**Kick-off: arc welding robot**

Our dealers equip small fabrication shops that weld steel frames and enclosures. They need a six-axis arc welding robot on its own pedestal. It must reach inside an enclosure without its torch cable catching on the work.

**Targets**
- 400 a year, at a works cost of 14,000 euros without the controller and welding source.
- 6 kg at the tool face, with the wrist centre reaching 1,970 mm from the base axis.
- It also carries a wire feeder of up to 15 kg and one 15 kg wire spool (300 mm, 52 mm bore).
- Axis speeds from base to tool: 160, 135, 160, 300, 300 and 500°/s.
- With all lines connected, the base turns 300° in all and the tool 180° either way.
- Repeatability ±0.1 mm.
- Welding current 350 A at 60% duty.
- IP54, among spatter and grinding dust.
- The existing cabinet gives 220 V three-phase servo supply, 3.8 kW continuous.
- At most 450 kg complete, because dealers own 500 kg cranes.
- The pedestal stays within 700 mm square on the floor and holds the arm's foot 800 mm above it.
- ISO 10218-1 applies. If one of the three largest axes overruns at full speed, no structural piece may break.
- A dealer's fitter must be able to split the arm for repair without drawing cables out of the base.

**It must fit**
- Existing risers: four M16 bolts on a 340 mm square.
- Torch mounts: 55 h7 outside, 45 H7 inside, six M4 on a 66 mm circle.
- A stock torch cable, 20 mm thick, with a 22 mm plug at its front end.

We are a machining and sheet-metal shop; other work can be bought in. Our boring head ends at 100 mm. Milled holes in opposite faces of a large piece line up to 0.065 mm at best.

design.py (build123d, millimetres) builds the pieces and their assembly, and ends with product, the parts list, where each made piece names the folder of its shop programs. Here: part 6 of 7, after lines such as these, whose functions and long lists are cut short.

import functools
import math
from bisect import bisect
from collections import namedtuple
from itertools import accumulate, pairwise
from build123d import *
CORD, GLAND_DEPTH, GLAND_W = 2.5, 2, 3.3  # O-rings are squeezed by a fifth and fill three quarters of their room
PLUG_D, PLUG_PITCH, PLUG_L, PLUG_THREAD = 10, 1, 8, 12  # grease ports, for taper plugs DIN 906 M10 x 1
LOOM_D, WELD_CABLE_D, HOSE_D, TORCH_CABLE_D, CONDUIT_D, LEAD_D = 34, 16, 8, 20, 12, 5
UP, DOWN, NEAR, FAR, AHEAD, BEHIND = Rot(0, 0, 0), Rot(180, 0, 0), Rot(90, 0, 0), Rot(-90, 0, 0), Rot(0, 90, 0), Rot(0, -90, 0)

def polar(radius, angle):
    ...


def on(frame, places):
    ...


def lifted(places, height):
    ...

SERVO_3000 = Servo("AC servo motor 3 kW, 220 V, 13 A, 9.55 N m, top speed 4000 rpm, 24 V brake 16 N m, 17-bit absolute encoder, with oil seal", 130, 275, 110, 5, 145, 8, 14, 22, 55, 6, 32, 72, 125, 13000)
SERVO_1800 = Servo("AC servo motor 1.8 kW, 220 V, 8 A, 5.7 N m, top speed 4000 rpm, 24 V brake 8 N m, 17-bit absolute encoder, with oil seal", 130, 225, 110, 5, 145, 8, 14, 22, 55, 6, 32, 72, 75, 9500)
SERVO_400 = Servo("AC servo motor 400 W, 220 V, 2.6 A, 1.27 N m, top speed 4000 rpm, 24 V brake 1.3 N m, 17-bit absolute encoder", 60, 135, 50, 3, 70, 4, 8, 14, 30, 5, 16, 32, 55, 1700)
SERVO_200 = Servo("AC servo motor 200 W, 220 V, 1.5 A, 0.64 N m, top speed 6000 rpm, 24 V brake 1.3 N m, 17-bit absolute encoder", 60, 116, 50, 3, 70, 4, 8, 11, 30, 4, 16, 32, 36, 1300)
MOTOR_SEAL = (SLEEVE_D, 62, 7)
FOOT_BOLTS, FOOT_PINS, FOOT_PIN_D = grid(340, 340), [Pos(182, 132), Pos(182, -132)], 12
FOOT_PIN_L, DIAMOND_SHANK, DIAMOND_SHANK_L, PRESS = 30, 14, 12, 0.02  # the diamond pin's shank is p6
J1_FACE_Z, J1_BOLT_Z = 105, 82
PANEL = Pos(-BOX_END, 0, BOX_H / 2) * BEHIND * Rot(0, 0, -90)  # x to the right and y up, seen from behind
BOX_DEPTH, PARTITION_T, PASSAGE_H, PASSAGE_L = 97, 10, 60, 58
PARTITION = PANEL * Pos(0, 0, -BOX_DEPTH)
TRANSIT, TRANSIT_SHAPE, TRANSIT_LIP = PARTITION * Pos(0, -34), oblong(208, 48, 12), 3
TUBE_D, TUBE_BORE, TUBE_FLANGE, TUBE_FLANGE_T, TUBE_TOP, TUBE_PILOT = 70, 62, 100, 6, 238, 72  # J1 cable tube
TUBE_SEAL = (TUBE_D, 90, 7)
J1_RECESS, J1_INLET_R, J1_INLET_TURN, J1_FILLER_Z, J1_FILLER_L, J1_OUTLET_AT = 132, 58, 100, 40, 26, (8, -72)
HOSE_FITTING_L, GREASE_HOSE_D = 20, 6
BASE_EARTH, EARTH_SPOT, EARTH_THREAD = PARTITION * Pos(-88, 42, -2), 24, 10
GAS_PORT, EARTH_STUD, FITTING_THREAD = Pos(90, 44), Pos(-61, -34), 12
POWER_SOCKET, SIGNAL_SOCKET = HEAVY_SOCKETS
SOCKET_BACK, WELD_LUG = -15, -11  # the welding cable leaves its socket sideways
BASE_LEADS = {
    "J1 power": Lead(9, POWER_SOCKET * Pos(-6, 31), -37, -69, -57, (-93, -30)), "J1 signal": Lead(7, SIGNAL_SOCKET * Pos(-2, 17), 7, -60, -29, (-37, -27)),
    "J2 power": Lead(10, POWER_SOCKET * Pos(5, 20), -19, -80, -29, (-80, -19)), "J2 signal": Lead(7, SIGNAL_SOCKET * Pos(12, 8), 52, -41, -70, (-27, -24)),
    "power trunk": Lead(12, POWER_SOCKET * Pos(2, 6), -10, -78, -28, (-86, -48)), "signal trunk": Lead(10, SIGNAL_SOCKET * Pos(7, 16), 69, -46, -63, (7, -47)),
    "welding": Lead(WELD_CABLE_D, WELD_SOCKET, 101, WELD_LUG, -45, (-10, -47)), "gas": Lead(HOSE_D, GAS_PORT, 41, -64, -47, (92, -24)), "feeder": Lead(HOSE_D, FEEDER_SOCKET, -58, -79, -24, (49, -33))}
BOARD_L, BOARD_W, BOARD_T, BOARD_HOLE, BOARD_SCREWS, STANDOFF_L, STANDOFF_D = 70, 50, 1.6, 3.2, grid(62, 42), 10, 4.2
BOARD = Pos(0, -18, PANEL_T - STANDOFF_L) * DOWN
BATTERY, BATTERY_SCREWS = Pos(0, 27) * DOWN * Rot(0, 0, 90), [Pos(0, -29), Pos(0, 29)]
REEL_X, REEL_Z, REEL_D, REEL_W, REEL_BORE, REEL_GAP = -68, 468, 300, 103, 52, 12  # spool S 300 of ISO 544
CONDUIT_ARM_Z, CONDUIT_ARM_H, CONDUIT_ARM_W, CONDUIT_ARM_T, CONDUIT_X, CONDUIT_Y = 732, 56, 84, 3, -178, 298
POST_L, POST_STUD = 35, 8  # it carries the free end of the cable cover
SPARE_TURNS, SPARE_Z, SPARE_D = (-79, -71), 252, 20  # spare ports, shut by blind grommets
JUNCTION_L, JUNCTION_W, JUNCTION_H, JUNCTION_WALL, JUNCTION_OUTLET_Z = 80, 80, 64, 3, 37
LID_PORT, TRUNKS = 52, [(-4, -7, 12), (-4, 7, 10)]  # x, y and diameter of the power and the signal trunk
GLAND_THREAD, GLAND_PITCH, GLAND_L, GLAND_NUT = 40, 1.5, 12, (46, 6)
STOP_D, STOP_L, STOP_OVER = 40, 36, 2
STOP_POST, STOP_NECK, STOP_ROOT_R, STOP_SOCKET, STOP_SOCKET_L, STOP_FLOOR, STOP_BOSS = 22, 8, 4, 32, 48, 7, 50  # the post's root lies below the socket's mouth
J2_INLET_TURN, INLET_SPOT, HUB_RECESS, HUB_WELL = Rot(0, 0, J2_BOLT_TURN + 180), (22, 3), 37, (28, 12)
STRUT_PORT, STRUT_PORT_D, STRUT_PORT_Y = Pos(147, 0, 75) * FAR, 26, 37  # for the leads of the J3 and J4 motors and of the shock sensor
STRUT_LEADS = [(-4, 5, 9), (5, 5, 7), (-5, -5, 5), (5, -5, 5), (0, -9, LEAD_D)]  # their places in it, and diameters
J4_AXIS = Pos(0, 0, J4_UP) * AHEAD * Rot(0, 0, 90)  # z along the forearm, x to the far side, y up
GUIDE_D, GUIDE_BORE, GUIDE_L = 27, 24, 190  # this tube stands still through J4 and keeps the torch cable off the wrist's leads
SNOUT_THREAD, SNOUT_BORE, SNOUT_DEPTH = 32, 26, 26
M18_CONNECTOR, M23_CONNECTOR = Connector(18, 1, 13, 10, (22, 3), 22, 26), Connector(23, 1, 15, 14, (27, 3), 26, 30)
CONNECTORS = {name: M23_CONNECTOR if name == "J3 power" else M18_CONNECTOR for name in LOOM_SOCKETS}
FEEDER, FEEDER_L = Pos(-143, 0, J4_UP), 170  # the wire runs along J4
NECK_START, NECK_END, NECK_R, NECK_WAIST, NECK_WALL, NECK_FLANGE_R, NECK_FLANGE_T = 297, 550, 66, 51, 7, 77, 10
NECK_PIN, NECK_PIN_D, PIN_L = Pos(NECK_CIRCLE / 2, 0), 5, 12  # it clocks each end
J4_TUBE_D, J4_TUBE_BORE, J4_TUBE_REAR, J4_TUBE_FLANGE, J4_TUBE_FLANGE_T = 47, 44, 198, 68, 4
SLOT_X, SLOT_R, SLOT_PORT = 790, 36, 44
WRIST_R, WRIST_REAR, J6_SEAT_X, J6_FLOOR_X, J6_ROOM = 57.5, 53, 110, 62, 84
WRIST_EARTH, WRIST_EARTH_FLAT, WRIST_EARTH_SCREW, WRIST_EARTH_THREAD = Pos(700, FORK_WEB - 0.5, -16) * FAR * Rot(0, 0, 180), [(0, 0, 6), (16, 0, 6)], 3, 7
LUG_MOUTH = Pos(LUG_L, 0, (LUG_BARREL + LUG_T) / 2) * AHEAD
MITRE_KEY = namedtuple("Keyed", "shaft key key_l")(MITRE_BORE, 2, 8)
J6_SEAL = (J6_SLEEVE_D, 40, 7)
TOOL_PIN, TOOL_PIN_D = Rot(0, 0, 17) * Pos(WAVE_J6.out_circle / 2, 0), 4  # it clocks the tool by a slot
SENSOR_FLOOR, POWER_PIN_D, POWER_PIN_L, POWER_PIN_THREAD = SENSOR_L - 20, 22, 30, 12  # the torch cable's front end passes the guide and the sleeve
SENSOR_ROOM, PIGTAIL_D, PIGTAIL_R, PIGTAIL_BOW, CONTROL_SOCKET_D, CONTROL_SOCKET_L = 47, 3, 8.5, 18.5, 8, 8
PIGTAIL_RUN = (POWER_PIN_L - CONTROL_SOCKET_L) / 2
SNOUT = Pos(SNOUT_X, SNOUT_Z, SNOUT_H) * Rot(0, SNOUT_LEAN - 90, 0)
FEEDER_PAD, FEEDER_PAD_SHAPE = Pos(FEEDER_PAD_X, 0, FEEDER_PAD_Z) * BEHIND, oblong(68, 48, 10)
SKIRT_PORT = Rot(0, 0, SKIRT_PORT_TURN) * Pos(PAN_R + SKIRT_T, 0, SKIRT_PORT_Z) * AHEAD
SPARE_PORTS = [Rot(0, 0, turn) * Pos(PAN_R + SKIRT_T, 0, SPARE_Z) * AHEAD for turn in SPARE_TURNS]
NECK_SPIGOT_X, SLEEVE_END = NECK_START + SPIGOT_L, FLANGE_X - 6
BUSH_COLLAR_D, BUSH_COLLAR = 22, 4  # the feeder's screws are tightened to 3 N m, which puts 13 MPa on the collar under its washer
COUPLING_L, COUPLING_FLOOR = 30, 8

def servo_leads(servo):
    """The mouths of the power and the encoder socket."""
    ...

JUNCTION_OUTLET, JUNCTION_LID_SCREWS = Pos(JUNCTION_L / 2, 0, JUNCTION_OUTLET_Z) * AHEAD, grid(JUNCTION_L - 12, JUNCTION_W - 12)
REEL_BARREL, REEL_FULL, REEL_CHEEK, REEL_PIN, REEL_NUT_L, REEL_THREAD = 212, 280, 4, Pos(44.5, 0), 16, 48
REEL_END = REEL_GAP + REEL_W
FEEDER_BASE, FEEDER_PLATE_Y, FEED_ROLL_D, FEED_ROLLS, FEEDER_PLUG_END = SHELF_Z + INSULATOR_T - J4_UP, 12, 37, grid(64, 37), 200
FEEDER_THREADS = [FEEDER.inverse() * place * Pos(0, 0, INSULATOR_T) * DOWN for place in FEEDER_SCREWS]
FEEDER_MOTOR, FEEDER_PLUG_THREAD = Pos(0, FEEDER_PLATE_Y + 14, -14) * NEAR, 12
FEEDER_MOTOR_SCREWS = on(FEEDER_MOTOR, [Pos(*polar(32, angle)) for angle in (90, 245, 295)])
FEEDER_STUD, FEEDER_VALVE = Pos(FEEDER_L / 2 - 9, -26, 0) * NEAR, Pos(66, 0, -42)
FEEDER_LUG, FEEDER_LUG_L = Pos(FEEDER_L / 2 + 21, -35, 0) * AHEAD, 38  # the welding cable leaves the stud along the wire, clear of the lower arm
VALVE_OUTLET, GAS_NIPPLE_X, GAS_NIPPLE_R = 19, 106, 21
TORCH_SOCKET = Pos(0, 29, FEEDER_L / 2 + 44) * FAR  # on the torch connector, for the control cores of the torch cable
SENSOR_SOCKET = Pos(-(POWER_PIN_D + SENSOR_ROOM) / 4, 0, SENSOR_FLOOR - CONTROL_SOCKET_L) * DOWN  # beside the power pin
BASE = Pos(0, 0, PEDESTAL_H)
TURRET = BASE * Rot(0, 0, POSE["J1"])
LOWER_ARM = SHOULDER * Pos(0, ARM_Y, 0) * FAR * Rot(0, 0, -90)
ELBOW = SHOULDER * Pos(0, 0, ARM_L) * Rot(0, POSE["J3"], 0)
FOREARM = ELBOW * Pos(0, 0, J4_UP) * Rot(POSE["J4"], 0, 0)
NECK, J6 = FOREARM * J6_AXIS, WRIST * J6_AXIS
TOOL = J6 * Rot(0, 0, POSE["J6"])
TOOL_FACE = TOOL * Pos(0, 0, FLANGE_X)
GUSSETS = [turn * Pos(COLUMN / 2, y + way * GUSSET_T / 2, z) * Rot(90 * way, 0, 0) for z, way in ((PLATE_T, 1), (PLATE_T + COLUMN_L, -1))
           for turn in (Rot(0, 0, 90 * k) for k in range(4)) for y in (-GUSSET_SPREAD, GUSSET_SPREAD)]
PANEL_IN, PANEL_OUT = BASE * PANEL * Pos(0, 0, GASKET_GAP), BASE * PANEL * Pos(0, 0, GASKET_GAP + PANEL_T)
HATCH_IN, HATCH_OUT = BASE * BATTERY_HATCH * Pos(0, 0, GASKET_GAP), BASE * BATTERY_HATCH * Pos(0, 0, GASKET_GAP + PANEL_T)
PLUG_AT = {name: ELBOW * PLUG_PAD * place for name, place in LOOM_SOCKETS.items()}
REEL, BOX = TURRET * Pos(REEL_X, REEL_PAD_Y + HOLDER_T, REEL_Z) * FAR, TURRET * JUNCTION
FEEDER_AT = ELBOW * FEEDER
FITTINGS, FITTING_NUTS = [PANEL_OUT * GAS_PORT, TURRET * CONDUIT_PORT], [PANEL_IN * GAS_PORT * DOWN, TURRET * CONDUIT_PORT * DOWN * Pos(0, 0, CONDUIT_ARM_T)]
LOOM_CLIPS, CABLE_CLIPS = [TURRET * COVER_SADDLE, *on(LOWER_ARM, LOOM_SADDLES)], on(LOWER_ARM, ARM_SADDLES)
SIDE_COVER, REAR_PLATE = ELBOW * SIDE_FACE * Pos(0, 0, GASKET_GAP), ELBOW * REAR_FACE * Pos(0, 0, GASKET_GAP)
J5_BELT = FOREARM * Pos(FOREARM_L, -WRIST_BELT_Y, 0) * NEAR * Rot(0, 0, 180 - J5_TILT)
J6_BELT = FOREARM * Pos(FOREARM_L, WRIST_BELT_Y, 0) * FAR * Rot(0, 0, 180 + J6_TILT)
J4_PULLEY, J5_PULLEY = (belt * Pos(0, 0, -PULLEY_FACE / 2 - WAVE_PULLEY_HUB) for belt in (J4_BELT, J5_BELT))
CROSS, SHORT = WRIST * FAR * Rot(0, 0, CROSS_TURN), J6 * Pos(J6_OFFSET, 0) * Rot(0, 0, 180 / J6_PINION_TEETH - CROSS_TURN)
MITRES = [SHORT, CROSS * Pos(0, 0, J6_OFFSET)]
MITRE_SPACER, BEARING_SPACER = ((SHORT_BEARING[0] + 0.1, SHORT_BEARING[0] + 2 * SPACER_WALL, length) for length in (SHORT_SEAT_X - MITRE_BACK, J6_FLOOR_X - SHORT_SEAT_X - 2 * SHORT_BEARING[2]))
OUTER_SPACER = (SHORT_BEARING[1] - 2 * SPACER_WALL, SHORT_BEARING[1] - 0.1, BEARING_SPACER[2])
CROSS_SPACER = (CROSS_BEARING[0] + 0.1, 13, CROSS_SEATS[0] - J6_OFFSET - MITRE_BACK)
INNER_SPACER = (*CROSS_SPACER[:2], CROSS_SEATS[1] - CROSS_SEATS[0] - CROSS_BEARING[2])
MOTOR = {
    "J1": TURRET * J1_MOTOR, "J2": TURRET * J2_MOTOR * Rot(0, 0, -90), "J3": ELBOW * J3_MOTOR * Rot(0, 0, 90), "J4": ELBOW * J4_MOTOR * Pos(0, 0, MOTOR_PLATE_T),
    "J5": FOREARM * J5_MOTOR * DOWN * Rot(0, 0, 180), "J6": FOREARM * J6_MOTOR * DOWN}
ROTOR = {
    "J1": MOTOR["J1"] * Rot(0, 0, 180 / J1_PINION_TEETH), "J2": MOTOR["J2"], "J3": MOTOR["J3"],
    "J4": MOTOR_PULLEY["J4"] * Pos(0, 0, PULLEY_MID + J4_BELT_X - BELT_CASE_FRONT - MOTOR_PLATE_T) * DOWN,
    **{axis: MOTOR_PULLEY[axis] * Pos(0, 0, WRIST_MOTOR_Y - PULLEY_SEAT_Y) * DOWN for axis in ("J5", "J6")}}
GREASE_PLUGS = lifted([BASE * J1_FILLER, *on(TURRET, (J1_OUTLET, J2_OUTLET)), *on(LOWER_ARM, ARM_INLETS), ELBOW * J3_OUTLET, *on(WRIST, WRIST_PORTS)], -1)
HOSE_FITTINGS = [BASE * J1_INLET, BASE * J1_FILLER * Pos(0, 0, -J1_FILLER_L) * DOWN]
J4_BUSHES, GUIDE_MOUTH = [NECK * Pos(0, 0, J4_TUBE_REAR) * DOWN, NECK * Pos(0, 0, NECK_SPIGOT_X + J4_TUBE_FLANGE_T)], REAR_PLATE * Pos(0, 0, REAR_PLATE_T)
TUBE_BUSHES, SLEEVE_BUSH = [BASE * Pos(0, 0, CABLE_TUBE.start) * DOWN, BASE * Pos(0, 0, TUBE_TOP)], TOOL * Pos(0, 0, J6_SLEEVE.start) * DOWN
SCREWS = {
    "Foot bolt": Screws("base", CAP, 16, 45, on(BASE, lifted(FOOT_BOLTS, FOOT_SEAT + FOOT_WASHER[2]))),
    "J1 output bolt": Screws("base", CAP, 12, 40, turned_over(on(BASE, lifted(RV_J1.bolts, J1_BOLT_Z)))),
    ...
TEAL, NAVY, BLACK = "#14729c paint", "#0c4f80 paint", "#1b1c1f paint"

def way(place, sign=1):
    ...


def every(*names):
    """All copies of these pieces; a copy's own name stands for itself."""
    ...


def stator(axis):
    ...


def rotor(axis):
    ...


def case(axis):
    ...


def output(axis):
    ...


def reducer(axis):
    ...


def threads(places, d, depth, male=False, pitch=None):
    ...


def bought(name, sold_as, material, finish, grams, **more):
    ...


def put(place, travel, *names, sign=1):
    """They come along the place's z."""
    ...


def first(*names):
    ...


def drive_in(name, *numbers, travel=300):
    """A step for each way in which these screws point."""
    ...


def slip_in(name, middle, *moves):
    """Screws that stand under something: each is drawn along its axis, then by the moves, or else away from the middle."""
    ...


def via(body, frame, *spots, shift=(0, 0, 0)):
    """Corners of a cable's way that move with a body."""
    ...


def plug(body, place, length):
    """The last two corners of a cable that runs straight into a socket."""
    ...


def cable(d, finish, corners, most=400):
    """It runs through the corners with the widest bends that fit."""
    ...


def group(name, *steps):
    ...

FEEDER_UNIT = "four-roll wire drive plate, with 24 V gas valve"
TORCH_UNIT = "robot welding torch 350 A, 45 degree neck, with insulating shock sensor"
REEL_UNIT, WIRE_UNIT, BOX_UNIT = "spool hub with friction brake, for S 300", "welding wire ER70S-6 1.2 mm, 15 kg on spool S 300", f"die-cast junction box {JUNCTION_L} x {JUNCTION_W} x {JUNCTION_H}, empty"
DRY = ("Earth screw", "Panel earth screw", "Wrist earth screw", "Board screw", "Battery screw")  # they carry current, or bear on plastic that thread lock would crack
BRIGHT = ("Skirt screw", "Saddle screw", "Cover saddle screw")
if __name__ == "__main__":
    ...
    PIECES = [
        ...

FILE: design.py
        *(bought(f"Trunnion {side} ring", "ball bearing 6808-2RS, 40 x 52 x 7", "bearing steel", "bright steel", grams) for side, grams in (("inner", 12), ("outer", 21))),
        *(bought(f"J1 gear {side} ring", "ball bearing 6816, 80 x 100 x 10", "bearing steel", "bright steel", grams) for side, grams in (("inner", 58), ("outer", 93))),
        *(bought(name, "distance ring {:g} x {:g} x {:g}, ground".format(*size), "steel", "bright steel", 0.006 * (size[1] ** 2 - size[0] ** 2) * size[2])
          for name, size in (("Mitre spacer", MITRE_SPACER), ("Bearing spacer", BEARING_SPACER), ("Outer spacer", OUTER_SPACER), ("Cross shaft spacer", CROSS_SPACER), ("Inner spacer", INNER_SPACER))),
        *(bought(name, "rotary shaft seal {} x {} x {}, type A, nbr".format(*size), "rubber", "black rubber", grams) for name, size, grams in (("Motor seal", MOTOR_SEAL, 27), ("Tube seal", TUBE_SEAL, 40), ("J6 seal", J6_SEAL, 10))),
        bought("Diamond pin", f"diamond locating pin, head {FOOT_PIN_D} g6, shank {DIAMOND_SHANK} p6 x {DIAMOND_SHANK_L}, hardened and ground", "steel", "bright steel", 24),
        bought("End cap", "bore sealing cap 47 x 4, nbr on steel", "rubber", "black rubber", 9),
        bought("Skirt grommet", "rubber grommet for a 35 mm hole, 3 mm panel", "rubber", "#c4c6c8 rubber", 3),
        bought("Blind grommet", f"blind rubber grommet for a {SPARE_D} mm hole, 2.5 mm panel", "rubber", "#c4c6c8 rubber", 3),
        bought("Seal washer", "bonded seal washer M6, 6.7 x 11 x 1, steel with nbr lip", "steel", "zinc steel", 0.4),
        bought("Cable transit", "ribbed split rubber cable transit for a 208 x 48 window, nine cables, IP65", "rubber", "black rubber", 150),
        bought("Hose fitting", "straight compression fitting M10 x 1 taper, for 6 mm grease hose", "brass", "brass", 20, threads=threads([Pos()], PLUG_D, PLUG_L, True, PLUG_PITCH)),
        bought("Earth brush", "earthing brush 4 mm, silver graphite, on a bronze leaf spring with a hole for M3", "copper", "copper", 0.8),
        bought("Wrist earth lug", "crimp ring terminal M3, with insulation grip for a 5 mm lead", "copper", "zinc steel", 2),
        bought("Buffer", f"polyurethane rubber buffer sleeve {STOP_D} x {STOP_L}, 90 Shore A, for a {STOP_POST} mm pin", "rubber", "black rubber", 38),
        bought("Grease plug", "taper screw plug DIN906 M10x1, steel, hexagon socket 5", "steel", "zinc steel", 4, threads=threads([Pos()], PLUG_D, PLUG_L, True, PLUG_PITCH)),
        *({name: {"bought": f"ORING {bore:g}x{CORD}"}} for name, bore in (("Tube O-ring", TUBE_PILOT), ("Carrier O-ring", J1_RECESS - 2 * CORD), ("Hub O-ring", HUB_RECESS - 2 * CORD))),
        *(bought(name, sold_as, "rubber", "black rubber", grams) for name, sold_as, grams in (
            ("Box grommet", "split rubber grommet for a 44 mm hole, 3 mm panel, two cables", 10), ("Fork grommet", "split rubber grommet for a 44 mm hole, 6 mm panel, one cable", 14),
            ("Lead grommet", "ribbed split rubber grommet for a 26 mm hole, five cables", 5), ("Bung", "ribbed rubber bung for an 8 mm hole", 0.4),
            ("Tube bush", "ribbed rubber cable bush for a 62 mm tube", 5), ("J4 tube bush", "ribbed rubber cable bush for a 44 mm tube", 2),
            ("Sleeve bush", "ribbed split rubber cable bush for a 24 mm tube", 1.5), ("Guide bush", "ribbed rubber cable bush for a 24 mm tube", 1),
            ("Rear grommet", "ribbed split rubber grommet for a 24 mm tube, one cable", 2))),
        bought("Insulating bush", f"insulating collar bush M6, 8.8 across, 13.5 long, collar {BUSH_COLLAR_D} x {BUSH_COLLAR}", "phenolic laminate", "brown plastic", 2.5),
        bought("Feeder washer", "large or penny washer ISO7093 M6, 18 x 1.6, zinc steel", "steel", "zinc steel", 2.8),
        bought("Cover post", f"male-female hexagon standoff M5 x {POST_L} + {POST_STUD}, 8 across flats, steel", "steel", "zinc steel", 17,
               threads=threads([Pos()], 5, POST_STUD, True) + threads([Pos(0, 0, POST_L)], 5, POST_STUD + 2)),
        bought("Pinion washer", "heavy washer 6.6 x 30 x 3", "steel", "blackened steel", 16),
        bought("Retainer washer", "large or penny washer ISO7093 M3, 9 x 0.8, zinc steel", "steel", "zinc steel", 0.4),
        bought("Loom saddle", "conduit saddle 34 mm, with a rib that grips corrugated conduit NW 29", "steel", "zinc steel", 22),
        bought("Cable saddle", "cable saddle 27 x 18", "steel", "zinc steel", 14),
        bought("Conduit coupling", "screwed gland M32 x 1.5 for corrugated conduit NW 29, with seals, IP66", "PA6", "black plastic", 26, threads=threads([Pos()], SNOUT_THREAD, GLAND_L, True, GLAND_PITCH)),
        bought("Conduit gland", "screwed gland M40 x 1.5 for corrugated conduit NW 29", "PA6", "black plastic", 28, threads=threads([Pos()], GLAND_THREAD, GLAND_L, True, GLAND_PITCH)),
        bought("Gland nut", "lock nut M40 x 1.5 for cable glands", "PA6", "black plastic", 4, threads=threads([Pos(0, 0, GLAND_NUT[1])], GLAND_THREAD, GLAND_NUT[1], False, GLAND_PITCH)),
        bought("Bulkhead fitting", "bulkhead quick coupling M12, bore 5", "brass", "brass", 42, threads=threads([Pos()], FITTING_THREAD, 12, True)),
        bought("Wire conduit coupling", "insulating bulkhead coupling M12 for welding wire conduit, bore 5", "PA6-GF30", "black plastic", 8, threads=threads([Pos()], FITTING_THREAD, 12, True)),
        bought("Controller socket", "heavy-duty connector size 16 B, bulkhead housing with keyed insert and cable clamp, 500 V, 40 A power and 10 A signal contacts", "aluminium", "grey paint", 260),
        bought("Welding socket", "insulated welding cable socket 50-70, 400 A, with flange", "brass", "black plastic", 110),
        bought("Feeder socket", "circular connector, 10 poles, 13 A, keyed, with flange", "aluminium", "zinc steel", 50),
        *(bought(f"{kind} {half}", f"circular connector M{size.thread}, {rating}, keyed, {form}", "plastic", finish, grams, threads=threads([Pos(0, 0, size.length)], size.thread, length, half == "socket", size.pitch))
          for kind, size, rating, finish, socket_grams, plug_grams in (
              ("J3 power", M23_CONNECTOR, "6 poles with earth, 2 mm crimp contacts, 630 V 28 A", "black plastic", 28, 32),
              ("Power", M18_CONNECTOR, "12 poles, 400 V 10 A", "black plastic", 12, 14), ("Signal", M18_CONNECTOR, "19 poles, 60 V 2 A, shielded", "nickel", 12, 14))
          for half, form, grams, length in (("socket", "panel socket, rear mount", socket_grams, size.length), ("plug", "cable plug", plug_grams, 6))),
        *(bought(name, f"lock nut M{size.thread} x {size.pitch} for panel sockets", "brass", "nickel", grams, threads=threads([Pos(0, 0, size.nut[1])], size.thread, size.nut[1], False, size.pitch))
          for name, size, grams in (("Socket nut", M18_CONNECTOR, 4), ("J3 socket nut", M23_CONNECTOR, 5.5))),
        bought("Battery pack", "lithium thionyl chloride battery pack 3.6 V 5.2 Ah, 2 x ER14505 in parallel with PTC fuse, in holder, with plug", "plastic", "blue plastic", 48),
        bought("Junction box", BOX_UNIT, "aluminium", BLACK, 230, threads=threads(lifted(JUNCTION_LID_SCREWS, JUNCTION_H), 4, 12)),
        bought("Junction lid", f"lid for junction box {JUNCTION_L} x {JUNCTION_W}, with seal", "aluminium", BLACK, 52),
        bought("Reel spindle", REEL_UNIT, "steel", "zinc steel", 500, threads=threads([DOWN], 12, 24)),
        bought("Reel hub", REEL_UNIT, "PA6", "black plastic", 280, threads=threads([Pos(0, 0, REEL_END + REEL_NUT_L + 2)], REEL_THREAD, REEL_NUT_L + 3, True, 3)),
        bought("Reel nut", "spool nut M48 x 3", "PA6", "black plastic", 40, threads=threads([Pos(0, 0, REEL_NUT_L)], REEL_THREAD, REEL_NUT_L, False, 3)),
        bought("Spool", WIRE_UNIT, "ABS", "#d8d4cc plastic", 750),
        bought("Welding wire", WIRE_UNIT, "steel", "copper", 15000),
        bought("Feeder frame", FEEDER_UNIT, "aluminium", "grey steel", 2000, threads=threads(FEEDER_THREADS, 6, 13) + threads([AHEAD * Pos(0, 0, FEEDER_L / 2)], FEEDER_PLUG_THREAD, 16)),
        bought("Feeder motor", "worm gear motor for wire drives, 24 V 80 W, suppressed with chokes and capacitors", "steel", BLACK, 2200, threads=threads(FEEDER_MOTOR_SCREWS, 5, 14)),
        bought("Gas valve", FEEDER_UNIT, "plastic", "black plastic", 120),
        bought("Torch connector", "Euro torch connector 400 A, with brass stem and keyed 4-pole control socket", "brass", "#b5202c plastic", 350, threads=threads([Pos(0, 0, FEEDER_L / 2)], FEEDER_PLUG_THREAD, 13, True)),
        bought("Shock sensor", TORCH_UNIT, "aluminium", "aluminium", 300, threads=threads([Pos(0, 0, SENSOR_FLOOR) * DOWN], POWER_PIN_THREAD, POWER_PIN_THREAD + 2)),
        bought("Power pin", f"power pin {POWER_PIN_D} mm, M12, as sold on a through-arm torch cable 350 A with four control cores", "brass", "brass", 90, threads=threads([Pos(0, 0, SENSOR_FLOOR) * DOWN], POWER_PIN_THREAD, POWER_PIN_THREAD, True)),
        bought("Torch neck", TORCH_UNIT, "brass", "chrome", 450),
        bought("Gas nozzle", TORCH_UNIT, "copper", "copper", 80),
        {"Dowel pin": {"bought": f"ISO2338 {FOOT_PIN_D}x{FOOT_PIN_L}"}, "Foot washer": {"bought": "ISO7089 M16"}, "Earth washer": {"bought": "ISO7089 M6"}, "Panel earth washer": {"bought": "ISO7089 M4"},
         "Wrist earth washer": {"bought": "ISO7089 M3"},
         "Neck pin": {"bought": f"ISO2338 {NECK_PIN_D}x{PIN_L}"}, "Tool pin": {"bought": f"ISO2338 {TOOL_PIN_D}x{PIN_L}"}, "Fitting nut": {"bought": "ISO4035 M12"}, "Standoff": {"bought": f"STANDOFF M3x{STANDOFF_L}"}},
        {name: {"bought": f"{group.standard} M{group.d}x{group.length}" + " with thread lock" * (name not in DRY), "finish": "zinc steel" if name in BRIGHT else "blackened steel"} for name, group in SCREWS.items()}]

    # The flanges of the J1 motor, the strain wave reducers, the J6 sleeve and the bearing seat are set on liquid sealant; the bearing seat's lies only round its pilot, so that its bare rim earths the wrist
    BODIES = {
        "base": output("J1"),
        "turret": every("Turret", "Tube seal", "Turret lid", "Cover skirt", "Cover top", "Skirt grommet", "Junction box", "Junction lid", "Box grommet", "Conduit gland", "Gland nut", "Cover post", "Loom saddle-1", "Reel holder", "Conduit arm",
                        "Wire conduit coupling", "Fitting nut-2", "Grease plug-2", "Grease plug-3", "Reel spindle", "Stop pin-2", "Stop pin-3", "Buffer-2", "Buffer-3", "Motor seal-1", "J1 gear outer ring",
                        "Seal carrier-1", "Blind grommet")
        + case("J1") + case("J2") + stator("J1") + stator("J2"),
        "reel": every("Reel hub", "Reel nut", "Spool", "Welding wire"),
        "J1 input": every("J1 input gear", "J1 gear", "J1 gear inner ring"),
        "J1 rotor": every(rotor("J1"), "Main key-1", "J1 pinion", "Pinion washer"),
        "J2 rotor": every(rotor("J2"), "Main key-2", "J2 input gear", "Seal washer-1"),
        "lower arm": every("Lower arm", "J2 clamp plate", "J3 clamp plate", "Diamond pin-2", "Diamond pin-3", "Grease plug-4", "Grease plug-5", "Hub O-ring", "Cable saddle", "Loom saddle-2", "Loom saddle-3") + output("J2") + output("J3"),
        "elbow": every("Elbow housing", "Side gasket", "Side cover", "Conduit coupling", "Rear gasket", "Rear plate", "Cable guide", "Rear grommet", "J4 motor plate", "J4 belt", "Feeder bracket", "Feeder insulator", "Feeder frame",
                       "Feeder motor", "Gas valve", "Torch connector", "Insulating bush", "Bung", "Lead grommet", "Grease plug-6", "Stop pin-4", "Buffer-4", "Motor seal-2", "Seal carrier-2", "Feeder washer", "Guide bush",
                       "Plug plate", "Power socket", "Signal socket", "Socket nut", "Power plug", "Signal plug", "J3 power socket", "J3 socket nut", "J3 power plug") + case("J3") + case("J4") + stator("J3") + stator("J4"),
        "J3 rotor": every(rotor("J3"), "Main key-3", "J3 input gear", "Seal washer-2"),
        "J4 input": every("J4 wave generator", "J4 pulley"),
        "J4 rotor": every(rotor("J4"), "Roll key", "J4 motor pulley"),

        "forearm": every("Fork", "Fork grommet", "Neck", "J4 adapter", "J4 tube", "Fork gasket", "Near fork cover", "Far fork cover", "Wrist motor plate", "J5 belt", "J6 belt", "Bearing cap", "Trunnion outer ring",
                         "J4 tube bush", "Neck pin-1", "Neck pin-2", "Earth brush", "Wrist earth lug", "Wrist earth washer") + output("J4") + case("J5") + stator("J5") + stator("J6"),
        "J5 input": every("J5 wave generator", "J5 pulley"),
        "J5 rotor": every(rotor("J5"), "Wrist key-1", "Wrist pulley-1"),
        "J6 rotor": every(rotor("J6"), "Wrist key-2", "Wrist pulley-2"),
        "wrist": every("Wrist body", "End cap", "Bearing seat", "Trunnion inner ring", "Cross shaft outer ring", "Pinion shaft outer ring", "Outer spacer", "Retainer washer", "J6 seal", "Grease plug-7", "Grease plug-8")
        + output("J5") + case("J6"),
        "cross shaft": every("Cross shaft", "Cross shaft inner ring", "Inner spacer", "Cross shaft spacer", "Mitre gear-2", "Mitre key-2", "Wrist key-3", "Wrist pulley-3"),
        "pinion shaft": every("Pinion shaft", "Pinion shaft inner ring", "Mitre spacer", "Bearing spacer", "Mitre gear-1", "Mitre key-1"),
        "J6 input": every("J6 wave generator", "J6 gear"),
        "flange": every("Tool flange", "J6 sleeve", "Sleeve bush", "Tool pin", "Shock sensor", "Power pin", "Torch neck", "Gas nozzle") + output("J6")}

    def belt_motor(axis, key, plate, pulley):
        """A motor with its plate and its pulley."""
        return group(f"{axis} motor", first(*stator(axis), rotor(axis)), put(ROTOR[axis] * AHEAD, 80, key), put(MOTOR[axis], 60, plate, sign=-1), *drive_in(f"{axis} motor screw"),
                     put(MOTOR[axis], 60, pulley, sign=-1), *drive_in(f"{axis} set screw"))

    def arm_drive(axis, carrier, seal, key, washer):
        """Seal, reducer and motor of J2 or J3."""
        return [put(MOTOR[axis], 300, carrier, sign=-1), put(MOTOR[axis], 100, seal), put(MOTOR[axis], 400, *reducer(axis), sign=-1), *drive_in(f"{axis} case screw"),
                group(f"{axis} motor", first(*stator(axis), rotor(axis)), put(ROTOR[axis] * AHEAD, 100, key)),
                put(MOTOR[axis], 300, f"@{axis} motor"), *drive_in(f"{axis} motor screw"), put(MOTOR[axis], 300, washer, sign=-1), *drive_in(f"{axis} end screw")]

    ORDER = [
        first("Floor plate"), put(UP, 100, "Column"), put(UP, 100, "Top plate"),
        *(put(place * AHEAD, 300, f"Gusset-{k}") for k, place in enumerate(GUSSETS, 1)), put(UP, 50, "Dowel pin", "Diamond pin-1"),
        group("turret drive", first("Turret"), put(NEAR, 300, "Stop pin-2", "Stop pin-3"), put(DOWN, 150, "Tube seal"),
              group("J1 reducer", first(*reducer("J1")), put(UP, 50, "J1 gear"), *drive_in("J1 gear screw"), put(UP, 50, "J1 gear inner ring", "J1 gear outer ring")),
              put(DOWN, 150, "@J1 reducer"), *drive_in("J1 case screw"),
              group("foot", first("Base"), put(UP, 60, "Stop pin-1"), put(UP, 60, "Buffer-1"), put(DOWN, 150, "Hose fitting-1"), put(HOSE_FITTINGS[1], 60, "Hose fitting-2"), put(GREASE_PLUGS[0], 60, "Grease plug-1"),
                    put(PANEL_OUT, 150, "Cable transit", "Earth washer"), *drive_in("Earth screw"), put(UP, 100, "Carrier O-ring")), put(DOWN, 150, "@foot"), *drive_in("J1 output bolt"),
              group("tube", first("Cable tube"), put(UP, 200, "Tube O-ring"), put(DOWN, 40, "Tube bush-1"), put(UP, 40, "Tube bush-2")), put(DOWN, 300, "@tube"), *drive_in("Cable tube screw"),
              put(UP, 500, "Grease plug-2", "Grease plug-3", "Cover post")),
        put(UP, 100, "@turret drive"),
        *({"put": [f"Foot washer-{k}"], "path": [[0, 0, 20], [place.position.X, place.position.Y, 0]]} for k, place in enumerate(FOOT_BOLTS, 1)), *slip_in("Foot bolt", BASE),
        group("panel", first("Connector panel"), put(PANEL_OUT, 60, "Controller socket", "Welding socket", "Feeder socket", "Bulkhead fitting-1"), *drive_in("Socket screw"),
              put(PANEL_IN, 50, "Panel earth washer", "Fitting nut-1", sign=-1), *drive_in("Panel earth screw")),
        put(PANEL_OUT, 150, "Panel gasket"), put(PANEL_OUT, 150, "@panel"), *drive_in("Panel screw"),
        group("battery", first("Battery hatch"), put(HATCH_OUT, 50, "Standoff"), put(HATCH_IN, 50, "Battery board", "Battery pack", sign=-1), *drive_in("Board screw"), *drive_in("Battery screw")),
        put(HATCH_OUT, 150, "Hatch gasket"), put(HATCH_OUT, 150, "@battery"), *drive_in("Hatch screw"),
        group("J1 motor", first(*stator("J1"), rotor("J1")), put(ROTOR["J1"] * AHEAD, 100, "Main key-1"), put(DOWN, 80, "J1 pinion"), put(DOWN, 30, "Pinion washer"), *drive_in("J1 end screw")),
        put(UP, 500, "@J1 motor"), *drive_in("J1 motor screw", travel=450),
        *arm_drive("J2", "Seal carrier-1", "Motor seal-1", "Main key-2", "Seal washer-1"), put(NEAR, 300, "Buffer-2", "Buffer-3"),
        put(UP, 400, "Turret lid"), *drive_in("Lid screw", travel=400),
        group("cable cover", first("Cover skirt"), put(UP, 50, "Cover top"), put(SKIRT_PORT, 200, "Skirt grommet"), *(put(port, 200, f"Blind grommet-{k}") for k, port in enumerate(SPARE_PORTS, 1))),
        put(NEAR, 400, "@cable cover"), *drive_in("Skirt screw"), *drive_in("Post screw", travel=400),
        group("junction", first("Junction box"), put(DOWN, 40, "Box grommet"), put(UP, 100, "Gland nut"), put(BOX * JUNCTION_OUTLET, 60, "Conduit gland")), put(UP, 400, "@junction"), *drive_in("Box screw", travel=400),
        put(UP, 400, "Junction lid"), *drive_in("Box lid screw", travel=400), put(UP, 400, "Loom saddle-1"), *drive_in("Cover saddle screw", travel=400),
        group("arm", first("Lower arm"), put(LOWER_ARM, 60, "Diamond pin-2", "Diamond pin-3", "Hub O-ring")), put(NEAR, 300, "@arm"), put(NEAR, 300, "J2 clamp plate"), *drive_in("J2 output bolt"),
        group("elbow drives", first("Elbow housing"), put(NEAR, 200, *every("Bung")[:4]), put(FAR, 200, *every("Bung")[4:], "Lead grommet"), put(GREASE_PLUGS[5], 100, "Grease plug-6"),
              put(NEAR, 150, "Stop pin-4"), *arm_drive("J3", "Seal carrier-2", "Motor seal-2", "Main key-3", "Seal washer-2"), put(NEAR, 150, "Buffer-4"),
              group("J4 reducer", first(*reducer("J4")), put(J4_PULLEY, 40, "J4 pulley"), *drive_in("J4 pulley screw")), put(NECK, 150, "@J4 reducer"), *drive_in("J4 case screw"),
              put(NECK, 200, "J4 adapter"), *drive_in("J4 output screw"), put(NECK, 250, "J4 tube"), *drive_in("J4 tube screw"),
              put(J4_BUSHES[0], 400, "J4 tube bush-1"), put(NECK, 50, "J4 tube bush-2", "Neck pin-1"), put(NECK, 100, "Neck"), *slip_in("Neck screw", NECK),
              belt_motor("J4", "Roll key", "J4 motor plate", "J4 motor pulley"), put(NECK, 400, "@J4 motor"), *drive_in("J4 plate screw", travel=400), {"put": ["J4 belt-1"], "in_place": "wound"},
              group("rear cover", first("Rear plate"), put(REAR_PLATE, 250, "Cable guide"), put(REAR_PLATE, 30, "Rear grommet"), put(REAR_PLATE, 30, "Guide bush", sign=-1)),
              put(REAR_PLATE, 400, "Rear gasket"), put(REAR_PLATE, 400, "@rear cover"), *drive_in("Rear plate screw", travel=400)),
        put(FAR, 600, "@elbow drives"), put(NEAR, 300, "J3 clamp plate"), *drive_in("J3 output bolt"),
        # the wrist body goes into the fork empty: its screws and the end cap go down the bore of the mitre gears before these are in it
        group("fork drives", first("Fork"), put(NECK, 30, "Neck pin-2", sign=-1), put(NECK, 300, "Fork grommet"),
              group("wrist housing", first("Wrist body"), put(J6, 100, "J6 seal"), put(GREASE_PLUGS[6], 40, "Grease plug-7"), put(GREASE_PLUGS[7], 40, "Grease plug-8")), put(FOREARM * AHEAD, 250, "@wrist housing"),
              group("J5 reducer", first(*reducer("J5")), put(J5_PULLEY, 40, "J5 pulley"), *drive_in("J5 pulley screw")), put(J5_PULLEY, 100, "@J5 reducer"), *drive_in("J5 case screw"),
              *drive_in("J5 output screw"), put(CROSS, 120, "End cap"),
              group("short shaft", first("Pinion shaft"), put(J6, 80, "Pinion shaft inner ring-2", "Pinion shaft outer ring-2", sign=-1), put(J6, 80, "Bearing spacer", "Outer spacer", sign=-1),
                    put(J6, 80, "Pinion shaft inner ring-1", "Pinion shaft outer ring-1", sign=-1), put(J6, 80, "Mitre spacer", sign=-1),
                    put(MITRES[0] * AHEAD, 40, "Mitre key-1"), put(J6, 80, "Mitre gear-1", sign=-1), *drive_in("Pinion shaft set screw")),
              put(J6, 150, "@short shaft"), put(J6, 100, "Retainer washer"), *drive_in("Retainer screw"),
              group("J6 reducer", first(*reducer("J6")), put(J6, 40, "J6 gear", sign=-1), *drive_in("J6 gear screw")), put(J6, 100, "@J6 reducer"), *drive_in("J6 case screw"),
              group("output", first("Tool flange"), put(J6, 120, "J6 sleeve", sign=-1), *drive_in("Sleeve screw"), put(J6, 30, "Tool pin")),
              put(J6, 120, "@output"), *drive_in("Flange screw"), put(SLEEVE_BUSH, 120, "Sleeve bush"),
              # each bearing is pressed on with the shaft's end standing on the anvil
              group("cross drive", first("Bearing seat"), put(CROSS, 60, "Trunnion inner ring", "Trunnion outer ring"),
                    group("long shaft", first("Cross shaft"), put(CROSS, 40, "Cross shaft inner ring-2", "Cross shaft outer ring-2", sign=-1), put(CROSS, 40, "Inner spacer", sign=-1)),
                    put(CROSS, 80, "@long shaft"), put(CROSS, 40, "Cross shaft inner ring-1", "Cross shaft outer ring-1", sign=-1), put(CROSS, 40, "Cross shaft spacer", sign=-1),
                    {"put": ["Mitre key-2"], "path": [way(MITRES[1] * AHEAD, MITRE_KEY.key), way(CROSS, -40)]}, put(CROSS, 40, "Mitre gear-2", sign=-1),
                    *drive_in("Cross shaft set screw", 2)),
              put(CROSS, 100, "@cross drive"), *drive_in("Seat screw"), put(CROSS, 60, "Bearing cap"), *drive_in("Cap screw"), put(CROSS, 60, "Earth brush"), *drive_in("Earth brush screw"),
              put(CROSS * AHEAD, 400, "Wrist key-3"),
              belt_motor("J5", "Wrist key-1", "Wrist motor plate-1", "Wrist pulley-1"), put(J5_BELT, 200, "@J5 motor"), *drive_in("J5 plate screw"), {"put": ["J5 belt-1"], "in_place": "wound"},
              # both pulleys of J6 have two flanges, so the cross shaft's is laid in the belt while it is loose, and goes on together with the motor
              group("J6 belt drive", belt_motor("J6", "Wrist key-2", "Wrist motor plate-2", "Wrist pulley-2"), first("@J6 motor"), put(CROSS, 60, "Wrist pulley-3"), {"put": ["J6 belt-1"], "in_place": "wound"}),
              put(J6_BELT, 200, "@J6 belt drive"), {"put": ["Cross shaft set screw-1"], "path": [way(CROSS * AHEAD, 30), way(CROSS, 200)]}, *drive_in("J6 plate screw")),
        put(NECK, 100, "@fork drives"), *slip_in("Fork screw", NECK),
        put(J5_BELT, 300, "Fork gasket-1"), put(J5_BELT, 300, "Near fork cover"), *drive_in("Near cover screw"),
        put(FOREARM * WRIST_EARTH, 100, "Wrist earth lug"), put(FOREARM * WRIST_EARTH, 100, "Wrist earth washer"), *drive_in("Wrist earth screw"),
        put(J6_BELT, 300, "Fork gasket-2"), put(J6_BELT, 300, "Far fork cover"), *drive_in("Far cover screw"),
        group("sockets", first("Plug plate"), put(FAR, 40, "J3 power socket"), put(NEAR, 40, "J3 socket nut"), put(FAR, 40, "Power socket", "Signal socket"), put(NEAR, 40, "Socket nut")),
        put(NEAR, 300, "@sockets"), *drive_in("Plug plate screw"), put(NEAR, 300, "J3 power plug"), put(NEAR, 300, "Power plug", "Signal plug"),
        group("cable inlet", first("Side cover"), put(SIDE_COVER * SNOUT, 60, "Conduit coupling")), put(NEAR, 300, "Side gasket"), put(NEAR, 300, "@cable inlet"), *drive_in("Side cover screw"),
        put(NEAR, 300, "Grease plug-4", "Grease plug-5", "Loom saddle-2", "Loom saddle-3", "Cable saddle"), *drive_in("Saddle screw"),
        put(ELBOW * FEEDER_PAD, 400, "Feeder bracket"), *drive_in("Bracket screw", travel=400), put(ELBOW, 200, "Feeder insulator"),
        group("feeder", first("Feeder frame", "Gas valve"), put(ELBOW * FAR, 100, "Feeder motor"), *drive_in("Feeder motor screw"), put(ELBOW * AHEAD, 60, "Torch connector")),
        put(ELBOW, 200, "@feeder"), put(ELBOW, 60, "Insulating bush", sign=-1), put(ELBOW, 60, "Feeder washer", sign=-1), *drive_in("Feeder screw", travel=60),
        group("reel stand", first("Reel holder"), put(FAR, 100, "Reel spindle", "Reel hub"), *drive_in("Spindle screw"), put(FAR, 200, "Conduit arm"), *drive_in("Conduit arm screw"), put(UP, 60, "Wire conduit coupling"), put(DOWN, 600, "Fitting nut-2")),
        put(FAR, 400, "@reel stand"), *drive_in("Holder screw"), put(FAR, 300, "Spool", "Welding wire"), put(FAR, 200, "Reel nut"),
        # the sensor's cores are plugged in from its open back once the power pin is tight
        group("torch", first("Shock sensor", "Torch neck", "Gas nozzle"), put(TOOL, 80, "Power pin", sign=-1)), put(TOOL, 100, "@torch"), *slip_in("Torch screw", TOOL)]

    # Electrics. The controller and the welding source stand in cabinets of their own, with the fuses of every rail; all cables end at the base's sockets.
    #   servo rails   six stages of the controller, 220 V three-phase: J1 8 A, J2 13 A, J3 8 A, J4 2.6 A, J5 and J6 1.5 A, three times that at peak; power socket, 40 A contacts
    #   brake rail    24 V, 3.5 A from the controller's six brake relays; two cores in each motor's power lead
    #   encoder rail  5 V, 1.2 A with RS-485 from each stage; signal socket, a shielded lead to each encoder
    #   back-up rail  3.6 V, 0.3 mA from the battery pack by the battery board to the signal socket and on to the six encoders
    #   feeder rail   24 V, 5 A from the welding source to the feeder's motor and gas valve; feeder socket, control cable
    #   welding       350 A at 60% duty from the welding socket by 70 mm2 to the feeder's stud, on by the torch cable; it returns through the work.
    #                 Feeder, torch and wire are live: the feeder stands on a plate and bushes, the sensor, the spool and the wire's coupling insulate
    #   shock sensor  two contacts that open, 24 V, on both channels of the controller's stop circuit, so that a cut or crushed lead stops the robot;
    #                 signal socket, signal trunk, sensor lead to the torch connector, and four cores inside the torch cable through J4, J5 and J6
    #   earth         from the power socket to a screw in the panel and one in the base, by a core of each power lead to its motor and link, and by a lead of its own to the fork, where a brush earths the wrist
    #   The stop buttons are on the cabinet and the pendant: they take the servo rails off and let the brakes fall.
    #   The trunks of J3 to J6 run uncut from the panel through the junction box and the loom. Under the side cover they end in five keyed plugs:
    #     J3 power      M23, 28 A contacts: three phases and earth of 1.5 mm2, and the brake's two cores
    #     J4 power      M18, 10 A contacts: three phases, earth and brake
    #     wrist power   M18, 10 A contacts, keyed unlike J4's: phases and brakes of J5 and J6, their earth, and the wrist's
    #     elbow signal  M18: 12 encoder cores and the shock sensor's 4, with their shields
    #     wrist signal  M18: 12 encoder cores with their shields
    #   There the upper arm is unplugged, and a new J4 belt is passed over the two sockets of the wrist's leads.
    #   The harness is gripped in the transit and tied to the holes in the upright and the lower arm; the ties are left out
    #   Between transit and turret 600 mm of it lie loose and sag under the deck: J1 twists them by 275 degrees a metre, and they are sold for 360.
    POWER, SIGNAL, EARTH, RUBBER = "#d2691e rubber", "#2f7d4a rubber", "#9bb52c rubber", "black rubber"

    # the side from which each cable comes to the tube, and the height of its sag
    SAGS = {"J1 power": (114, 29), "J1 signal": (60, 54), "J2 power": (102, 9), "J2 signal": (249, 10), "power trunk": (124, 13), "signal trunk": (229, 45), "welding": (222, 10), "gas": (250, 46), "feeder": (283, 25)}

    def riser(name, x, y, top, bend=36):
        """From a socket round its service loop and through the transit, and loose from there under the deck and up the cable tube."""
        (_, start, turn, out, back, transit), (side, low) = BASE_LEADS[name], SAGS[name]
        loop = via("base", BASE * PANEL * start, *[(0, 0, SOCKET_BACK)] * (out < SOCKET_BACK), (0, 0, out)) + via("base", BASE * PANEL, (turn, start.position.Y, out), (turn, transit[1], back), (*transit, back))
        return (loop + via("base", BASE * PARTITION * Pos(*transit), (0, 0, TRANSIT_LIP), (0, 0, -PARTITION_T - TRANSIT_LIP), (0, 0, -40)) + via("base", BASE * Pos(x, y), (*polar(84, side), low), (0, 0, low))
                + via("turret", TURRET, (x, y, top - bend), (x, y, top)))

    def window(x, z):
        return via("turret", TURRET, (x, -26, z), (x, 100, z))

    def leads(axis, servo):
        return on(MOTOR[axis], servo_leads(servo))

    def supply(name, spot, bend, port, fan, saddle, end):
        """Welding current, gas and the feeder's control: out of the skirt, up the lower arm, over the loom's bow, and in to the feeder ahead of where the folded arm lies."""
        return (riser(name, *spot, 263, bend) + via("turret", TURRET * SKIRT_PORT, (*port, -90), (*port, -10), (*port, 70))
                + via("turret", TURRET, (80, -285, 318), (190, -238, 280), (325, -240, 262), (392, -230, 400), shift=fan) + via("lower arm", LOWER_ARM, (90, 40, -140), shift=saddle)
                + via("lower arm", LOWER_ARM, (230, -24, -113), (530, -13.5, -113), (590, -11.5, -113), shift=saddle) + via("elbow", ELBOW, (92, -318, 92), (78, -330, 154), shift=fan) + end)

    def inlet(name, angle, depth, loop, run):
        """From the loom's end round the side cover, which so lifts off by a hand's width, to a plug."""
        return (via("elbow", SIDE_COVER * SNOUT * Pos(*polar(7.5, angle)), (0, 0, COUPLING_FLOOR), (0, 0, -depth)) + via("elbow", ELBOW, *loop)
                + plug("elbow", PLUG_AT[name] * Pos(0, 0, CONNECTORS[name].top), run))

    # for each lead of the upper arm: its socket, its place in the socket's tail, its straight run, a corner clear of the J4 pulley, and where it turns into the strut's port or the J4 tube
    TAILS = {
        "J3 power": ("J3 power", (-4, -5), 21, (166, -13, 92), 12), "J3 signal": ("elbow signal", (1, -3), 23, (177, -34, 149), 20),
        "J4 power": ("J4 power", (0, 0), 23, (190, -35, 139), -16), "J4 signal": ("elbow signal", (6, 1), 22, (218, -52, 160), 24), "sensor": ("elbow signal", (-6, -2), 15, (188, -49, 152), 6),
        "J5 power": ("wrist power", (-4, -4), 15, (178, -37, 180), 178), "J5 signal": ("wrist signal", (-6, 0), 11, (165, -46, 217), 175),
        "J6 power": ("wrist power", (4, -3), 4, (184, -50, 199), 164), "J6 signal": ("wrist signal", (4, -3), 13, (179, -44, 221), 175), "wrist earth": ("wrist power", (0, 0), 22, (161, -19, 157), 190)}

    def tail(name, into):
        socket, spot, run, corner, turn = TAILS[name]
        return plug("elbow", PLUG_AT[socket] * Pos(*spot, -CONNECTORS[socket].tail), -run)[::-1] + via("elbow", ELBOW, corner) + via("elbow", ELBOW * into, (0, 0, turn))

    def strut(name, x, y, out=105):
        """From its socket, down the strut and out by a hole of its grommet."""
        return tail(name, STRUT_PORT * Pos(x, y)) + via("elbow", ELBOW * STRUT_PORT, (x, y, STRUT_PORT_Y - 4), (x, y, out))

    def roll(name, angle):
        """Through the J4 tube, outside the torch cable's guide, and once round the neck: that turn opens and closes with J4."""
        tube, coil = (GUIDE_D + J4_TUBE_BORE - 3) / 4, 42
        spot = polar(tube, angle)
        turn = [(*polar(coil, angle + 45 + 90 * k), 355 + 42 * k) for k in range(4)]
        return (tail(name, J4_AXIS * Pos(*spot)) + via("elbow", ELBOW * J4_AXIS, (*spot, J4_TUBE_REAR - 4))
                + via("forearm", NECK, (*spot, NECK_SPIGOT_X + 22), *turn, (*spot, NECK_END - 25), (*spot, NECK_END + 20)))

    CABLES = [
        cable(9, POWER, riser("J1 power", 15, 16, 268) + window(172, 284) + plug("turret", leads("J1", SERVO_1800)[0], 60), 36),
        cable(7, SIGNAL, riser("J1 signal", -8, 22, 268) + window(138, 314) + plug("turret", leads("J1", SERVO_1800)[1], 60), 30),
        cable(10, POWER, riser("J2 power", 20, 3, 268) + window(182, 316) + via("turret", TURRET, (90, 215, 340)) + plug("turret", leads("J2", SERVO_3000)[0], 50)),
        cable(7, SIGNAL, riser("J2 signal", 20, -10, 268) + window(178, 302) + via("turret", TURRET, (110, 320, 350)) + plug("turret", leads("J2", SERVO_3000)[1], 36)),
        *(cable(d, finish, way_up + via("turret", BOX, (x, y, -38), (x, y, 0), (x, y, JUNCTION_OUTLET_Z), (JUNCTION_L / 2 + COUPLING_FLOOR, y, JUNCTION_OUTLET_Z)))
          for (x, y, d), finish, way_up in zip(TRUNKS, (POWER, SIGNAL), (riser("power trunk", -13, -9, 258, 42), riser("signal trunk", -17, 7, 258)))),
        # 535 mm of the loom lie free between the upper saddle and the snout
        cable(LOOM_D, "#2c2c30 rubber", via("turret", BOX * JUNCTION_OUTLET, (0, 0, COUPLING_FLOOR), (0, 0, COUPLING_L), (0, 0, 66)) + via("turret", LOOM_CLIPS[0], (0, 60, 17), (0, -130, 17)) + via("turret", TURRET, (308, -205, 395))
              + via("lower arm", LOWER_ARM, (50, 5, -128), (148, -24, -31), (194, -24, -31), (290, -24, -31), (500, -22, -56), (607, -22, -56), (624, -22, -56))
              + via("elbow", ELBOW, (-69, -138, -5), (6, -359, 60)) + via("elbow", SIDE_COVER * SNOUT, (0, 0, 102), (0, 0, COUPLING_L), (0, 0, COUPLING_FLOOR))),
        *(cable(d, finish, inlet(*route), 3 * d + 0.5) for d, finish, *route in (
            (9, POWER, "J3 power", 250, 74, ((232, -99, 140), (249, -129, 160)), 34), (5, POWER, "J4 power", 18, 40, ((244, -95, 161), (179, -140, 212)), 30), (8, SIGNAL, "elbow signal", 170, 62, ((200, -84, 178), (236, -106, 179)), 48),
            (7, POWER, "wrist power", 325, 44, ((227, -83, 177), (226, -108, 213)), 40), (8, SIGNAL, "wrist signal", 95, 37, ((226, -123, 182), (245, -143, 235)), 18))),
        cable(WELD_CABLE_D, RUBBER, supply("welding", (1, 12), 63, (0, -5), (0, 0, 0), (0, -4.5, 0), via("elbow", ELBOW, (85, -35, 200)) + plug("elbow", FEEDER_AT * FEEDER_LUG, 24))),
        cable(HOSE_D, "#aab2b6 rubber", supply("gas", (9, -15), 32, (4.5, 7), (6, -12, 4), (0, 8, -4), via("elbow", ELBOW, (92, -52, 232), (-10, -52, 200)) + plug("elbow", FEEDER_AT * FEEDER_VALVE * NEAR * Pos(0, 0, 14), 38))),
        cable(HOSE_D, RUBBER, supply("feeder", (-2, -18), 32, (-4.5, 6), (14, 2, -8), (0, 8, 4.5), via("elbow", ELBOW, (104, -20, 222)) + via("elbow", FEEDER_AT, (130, 48, 40), (90, 48, -14), (36, 48, -14)))),
        cable(6, "#aab2b6 rubber", via("elbow", FEEDER_AT * FEEDER_VALVE, (VALVE_OUTLET, 0, 0)) + via("elbow", FEEDER_AT, (GAS_NIPPLE_X, 0, FEEDER_VALVE.position.Z), (GAS_NIPPLE_X, 0, -GAS_NIPPLE_R))),
        cable(4, RUBBER, via("elbow", FEEDER_AT, (36, 48, -22), (66, 48, -22), (66, 48, -72)) + plug("elbow", FEEDER_AT * FEEDER_VALVE * DOWN * Pos(0, 0, 13), 17)),
        *(cable(d, finish, strut(name, x, y) + plug("elbow", lead, run))
          for name, (x, y, d), finish, lead, run in zip(TAILS, STRUT_LEADS, (POWER, SIGNAL) * 2, leads("J3", SERVO_1800) + leads("J4", SERVO_400), (50, 60, 60, 60))),
        *(cable(LEAD_D, finish, roll(f"{axis} {kind}", angle) + via("forearm", FOREARM, (620, lead_y, -24)) + plug("forearm", lead, 38))
          for axis, lead_y, angles in (("J5", 10, (225, 200)), ("J6", -30, (175, 150)))
          for kind, finish, angle, lead in zip(("power", "signal"), (POWER, SIGNAL), angles, leads(axis, SERVO_200))),
        # the wrist's earth lead goes out by the far hatch to its lug under the cover, so that J5 doesn't move it
        cable(LEAD_D, RUBBER, roll("wrist earth", 250) + plug("forearm", FOREARM * WRIST_EARTH * LUG_MOUTH, 40)),
        # the torch cable goes in from behind, its power pin first, before the split bushes and the grommet are shut round it; between the prongs it has the slack that J5 takes up
        cable(TORCH_CABLE_D, RUBBER, via("elbow", FEEDER_AT, (FEEDER_PLUG_END, 0, 0)) + via("elbow", GUIDE_MOUTH, (0, 0, -GUIDE_L)) + via("forearm", NECK, (0, 0, SLOT_X), (0, 0, SLOT_X + 45))
              + via("forearm", J6, (0, 0, -110)) + via("wrist", J6, (0, 0, WRIST_REAR - 2)) + via("flange", TOOL_FACE, (0, 0, SENSOR_FLOOR - POWER_PIN_L))),
        # the shock sensor's lead stands still on the elbow; its cores go on under the torch cable's sheath, and leave it only inside the sensor
        cable(LEAD_D, SIGNAL, strut("sensor", *STRUT_LEADS[-1][:2], 70) + plug("elbow", FEEDER_AT * AHEAD * TORCH_SOCKET, 40)),
        cable(PIGTAIL_D, SIGNAL, via("flange", TOOL_FACE * Pos(PIGTAIL_R, 0, SENSOR_FLOOR - POWER_PIN_L), (0, 0, 0), (0, 0, PIGTAIL_RUN), (0, PIGTAIL_BOW, PIGTAIL_RUN)) + via("flange", TOOL_FACE * SENSOR_SOCKET, (0, -PIGTAIL_BOW, PIGTAIL_RUN))
              + plug("flange", TOOL_FACE * SENSOR_SOCKET, PIGTAIL_RUN)),
        cable(GREASE_HOSE_D, "#aab2b6 rubber", via("base", HOSE_FITTINGS[0], (0, 0, HOSE_FITTING_L), (0, 0, J1_BOLT_Z - J1_FILLER_Z)) + via("base", HOSE_FITTINGS[1], (0, 0, HOSE_FITTING_L))),
        cable(CONDUIT_D, RUBBER, via("turret", FITTINGS[1], (0, 0, 24), (0, 0, 300)) + via("turret", TURRET, (-430, 290, 1020), (-800, 270, 790), (-640, 230, 640), (-500, 210, 1040))
              + via("lower arm", TURRET, (-150, 130, 1700)) + plug("elbow", FEEDER_AT * BEHIND * Pos(0, 0, FEEDER_L / 2 + 26), 330)),
        cable(1.2, "copper", via("turret", TURRET, (REEL_X - REEL_FULL / 2 - 3, CONDUIT_Y, REEL_Z)) + plug("turret", FITTINGS[1] * DOWN * Pos(0, 0, 22), 60)),
        cable(4, EARTH, via("base", BASE * PANEL * POWER_SOCKET * Pos(0, EARTH_STUD.position.Y), (0, 0, SOCKET_BACK), (0, 0, -29)) + via("base", BASE * PANEL * EARTH_STUD, (0, 0, -29), (0, 0, -4))),
        cable(4, EARTH, via("base", BASE * PANEL, (-91, -9, SOCKET_BACK), (-91, -9, -88), (-52, 47, -88), (-52, 47, -56)) + plug("base", BASE * BASE_EARTH * Pos(0, -5, 5), 38)),
        *(cable(1.5, finish, corners, 8) for finish, pin in (("#b5202c rubber", 0), (RUBBER, -2.5)) for corners in (
            via("base", HATCH_IN * BATTERY * Pos(7.5, 20 + pin), (0, 0, 16), (0, 0, 21)) + plug("base", HATCH_IN * BOARD * Pos(-24, 10 + pin, 8), 7),
            plug("base", HATCH_IN * BOARD * Pos(24, 2 + pin, 8), 7 - pin)[::-1]
            + via("base", BASE * PANEL, (-103, 58, -77), (-52, 58, -77), (-52, 58, -50), (-98, 58, -50), (-98, 58, -24), (-48, 58, -24), (-48, 36, -24), shift=(-pin, pin, pin)) + via("base", BASE * PANEL, (-48 - pin, 36 + pin, SOCKET_BACK))))]

    product = {
        "name": "Six-axis arc welding robot",
        "yearly": 400,
        "pieces": {name: words for piece in PIECES for name, words in piece.items()},
        "bodies": {body: copies + every(*(name for name, group in SCREWS.items() if group.body == body)) for body, copies in BODIES.items()},

        # stop pins and seal carriers are set in retaining compound
        "joins": [
            ["Column-1", "Floor plate-1", "weld"], ["Column-1", "Top plate-1", "weld"], ["Cover top-1", "Cover skirt-1", "weld"], ["Cable guide-1", "Rear plate-1", "weld"],
            *([copy, other, "weld"] for k, copy in enumerate(every("Gusset")) for other in ("Column-1", "Floor plate-1" if k < len(GUSSETS) / 2 else "Top plate-1")),
            *([copy, "Top plate-1", "press"] for copy in every("Dowel pin", "Diamond pin-1")), *([copy, "Battery hatch-1", "press"] for copy in every("Standoff")),
            ["Tube seal-1", "Turret-1", "press"], ["Motor seal-1", "Seal carrier-1", "press"], ["Motor seal-2", "Seal carrier-2", "press"], ["J6 seal-1", "Wrist body-1", "press"], ["End cap-1", "Wrist body-1", "press"],
            ["Guide bush-1", "Cable guide-1", "press"], ["Sleeve bush-1", "J6 sleeve-1", "press"], *([copy, "Cable tube-1", "press"] for copy in every("Tube bush")),
            *([copy, "Elbow housing-1", "press"] for copy in every("Bung", "Lead grommet")), ["Seal carrier-1", "Turret-1", "glue"], ["Seal carrier-2", "Elbow housing-1", "glue"],
            *(grip for k, link in enumerate(("Base-1", "Turret-1", "Turret-1", "Elbow housing-1"), 1) for grip in ([f"Stop pin-{k}", link, "glue"], [f"Buffer-{k}", f"Stop pin-{k}", "press"])),
            ["Diamond pin-2", "Lower arm-1", "press"], ["Diamond pin-3", "Lower arm-1", "press"], ["Neck pin-1", "J4 adapter-1", "press"], ["Neck pin-2", "Fork-1", "press"], ["Tool pin-1", "Tool flange-1", "press"],
            ["Cable transit-1", "Base-1", "press"], ["Rear grommet-1", "Cable guide-1", "press"], *([copy, "J4 tube-1", "press"] for copy in every("J4 tube bush")), ["J1 gear inner ring-1", "J1 gear-1", "press"],
            *([copy, "Cover skirt-1", "snap"] for copy in every("Skirt grommet", "Blind grommet")), ["Box grommet-1", "Junction box-1", "snap"], ["Fork grommet-1", "Fork-1", "snap"],
            *([copy, "Cross shaft-1", "press"] for copy in every("Cross shaft inner ring")), *([copy, "Pinion shaft-1", "press"] for copy in every("Pinion shaft inner ring")),
            ["Trunnion inner ring-1", "Bearing seat-1", "press"], ["Trunnion outer ring-1", "Bearing cap-1", "press"]],
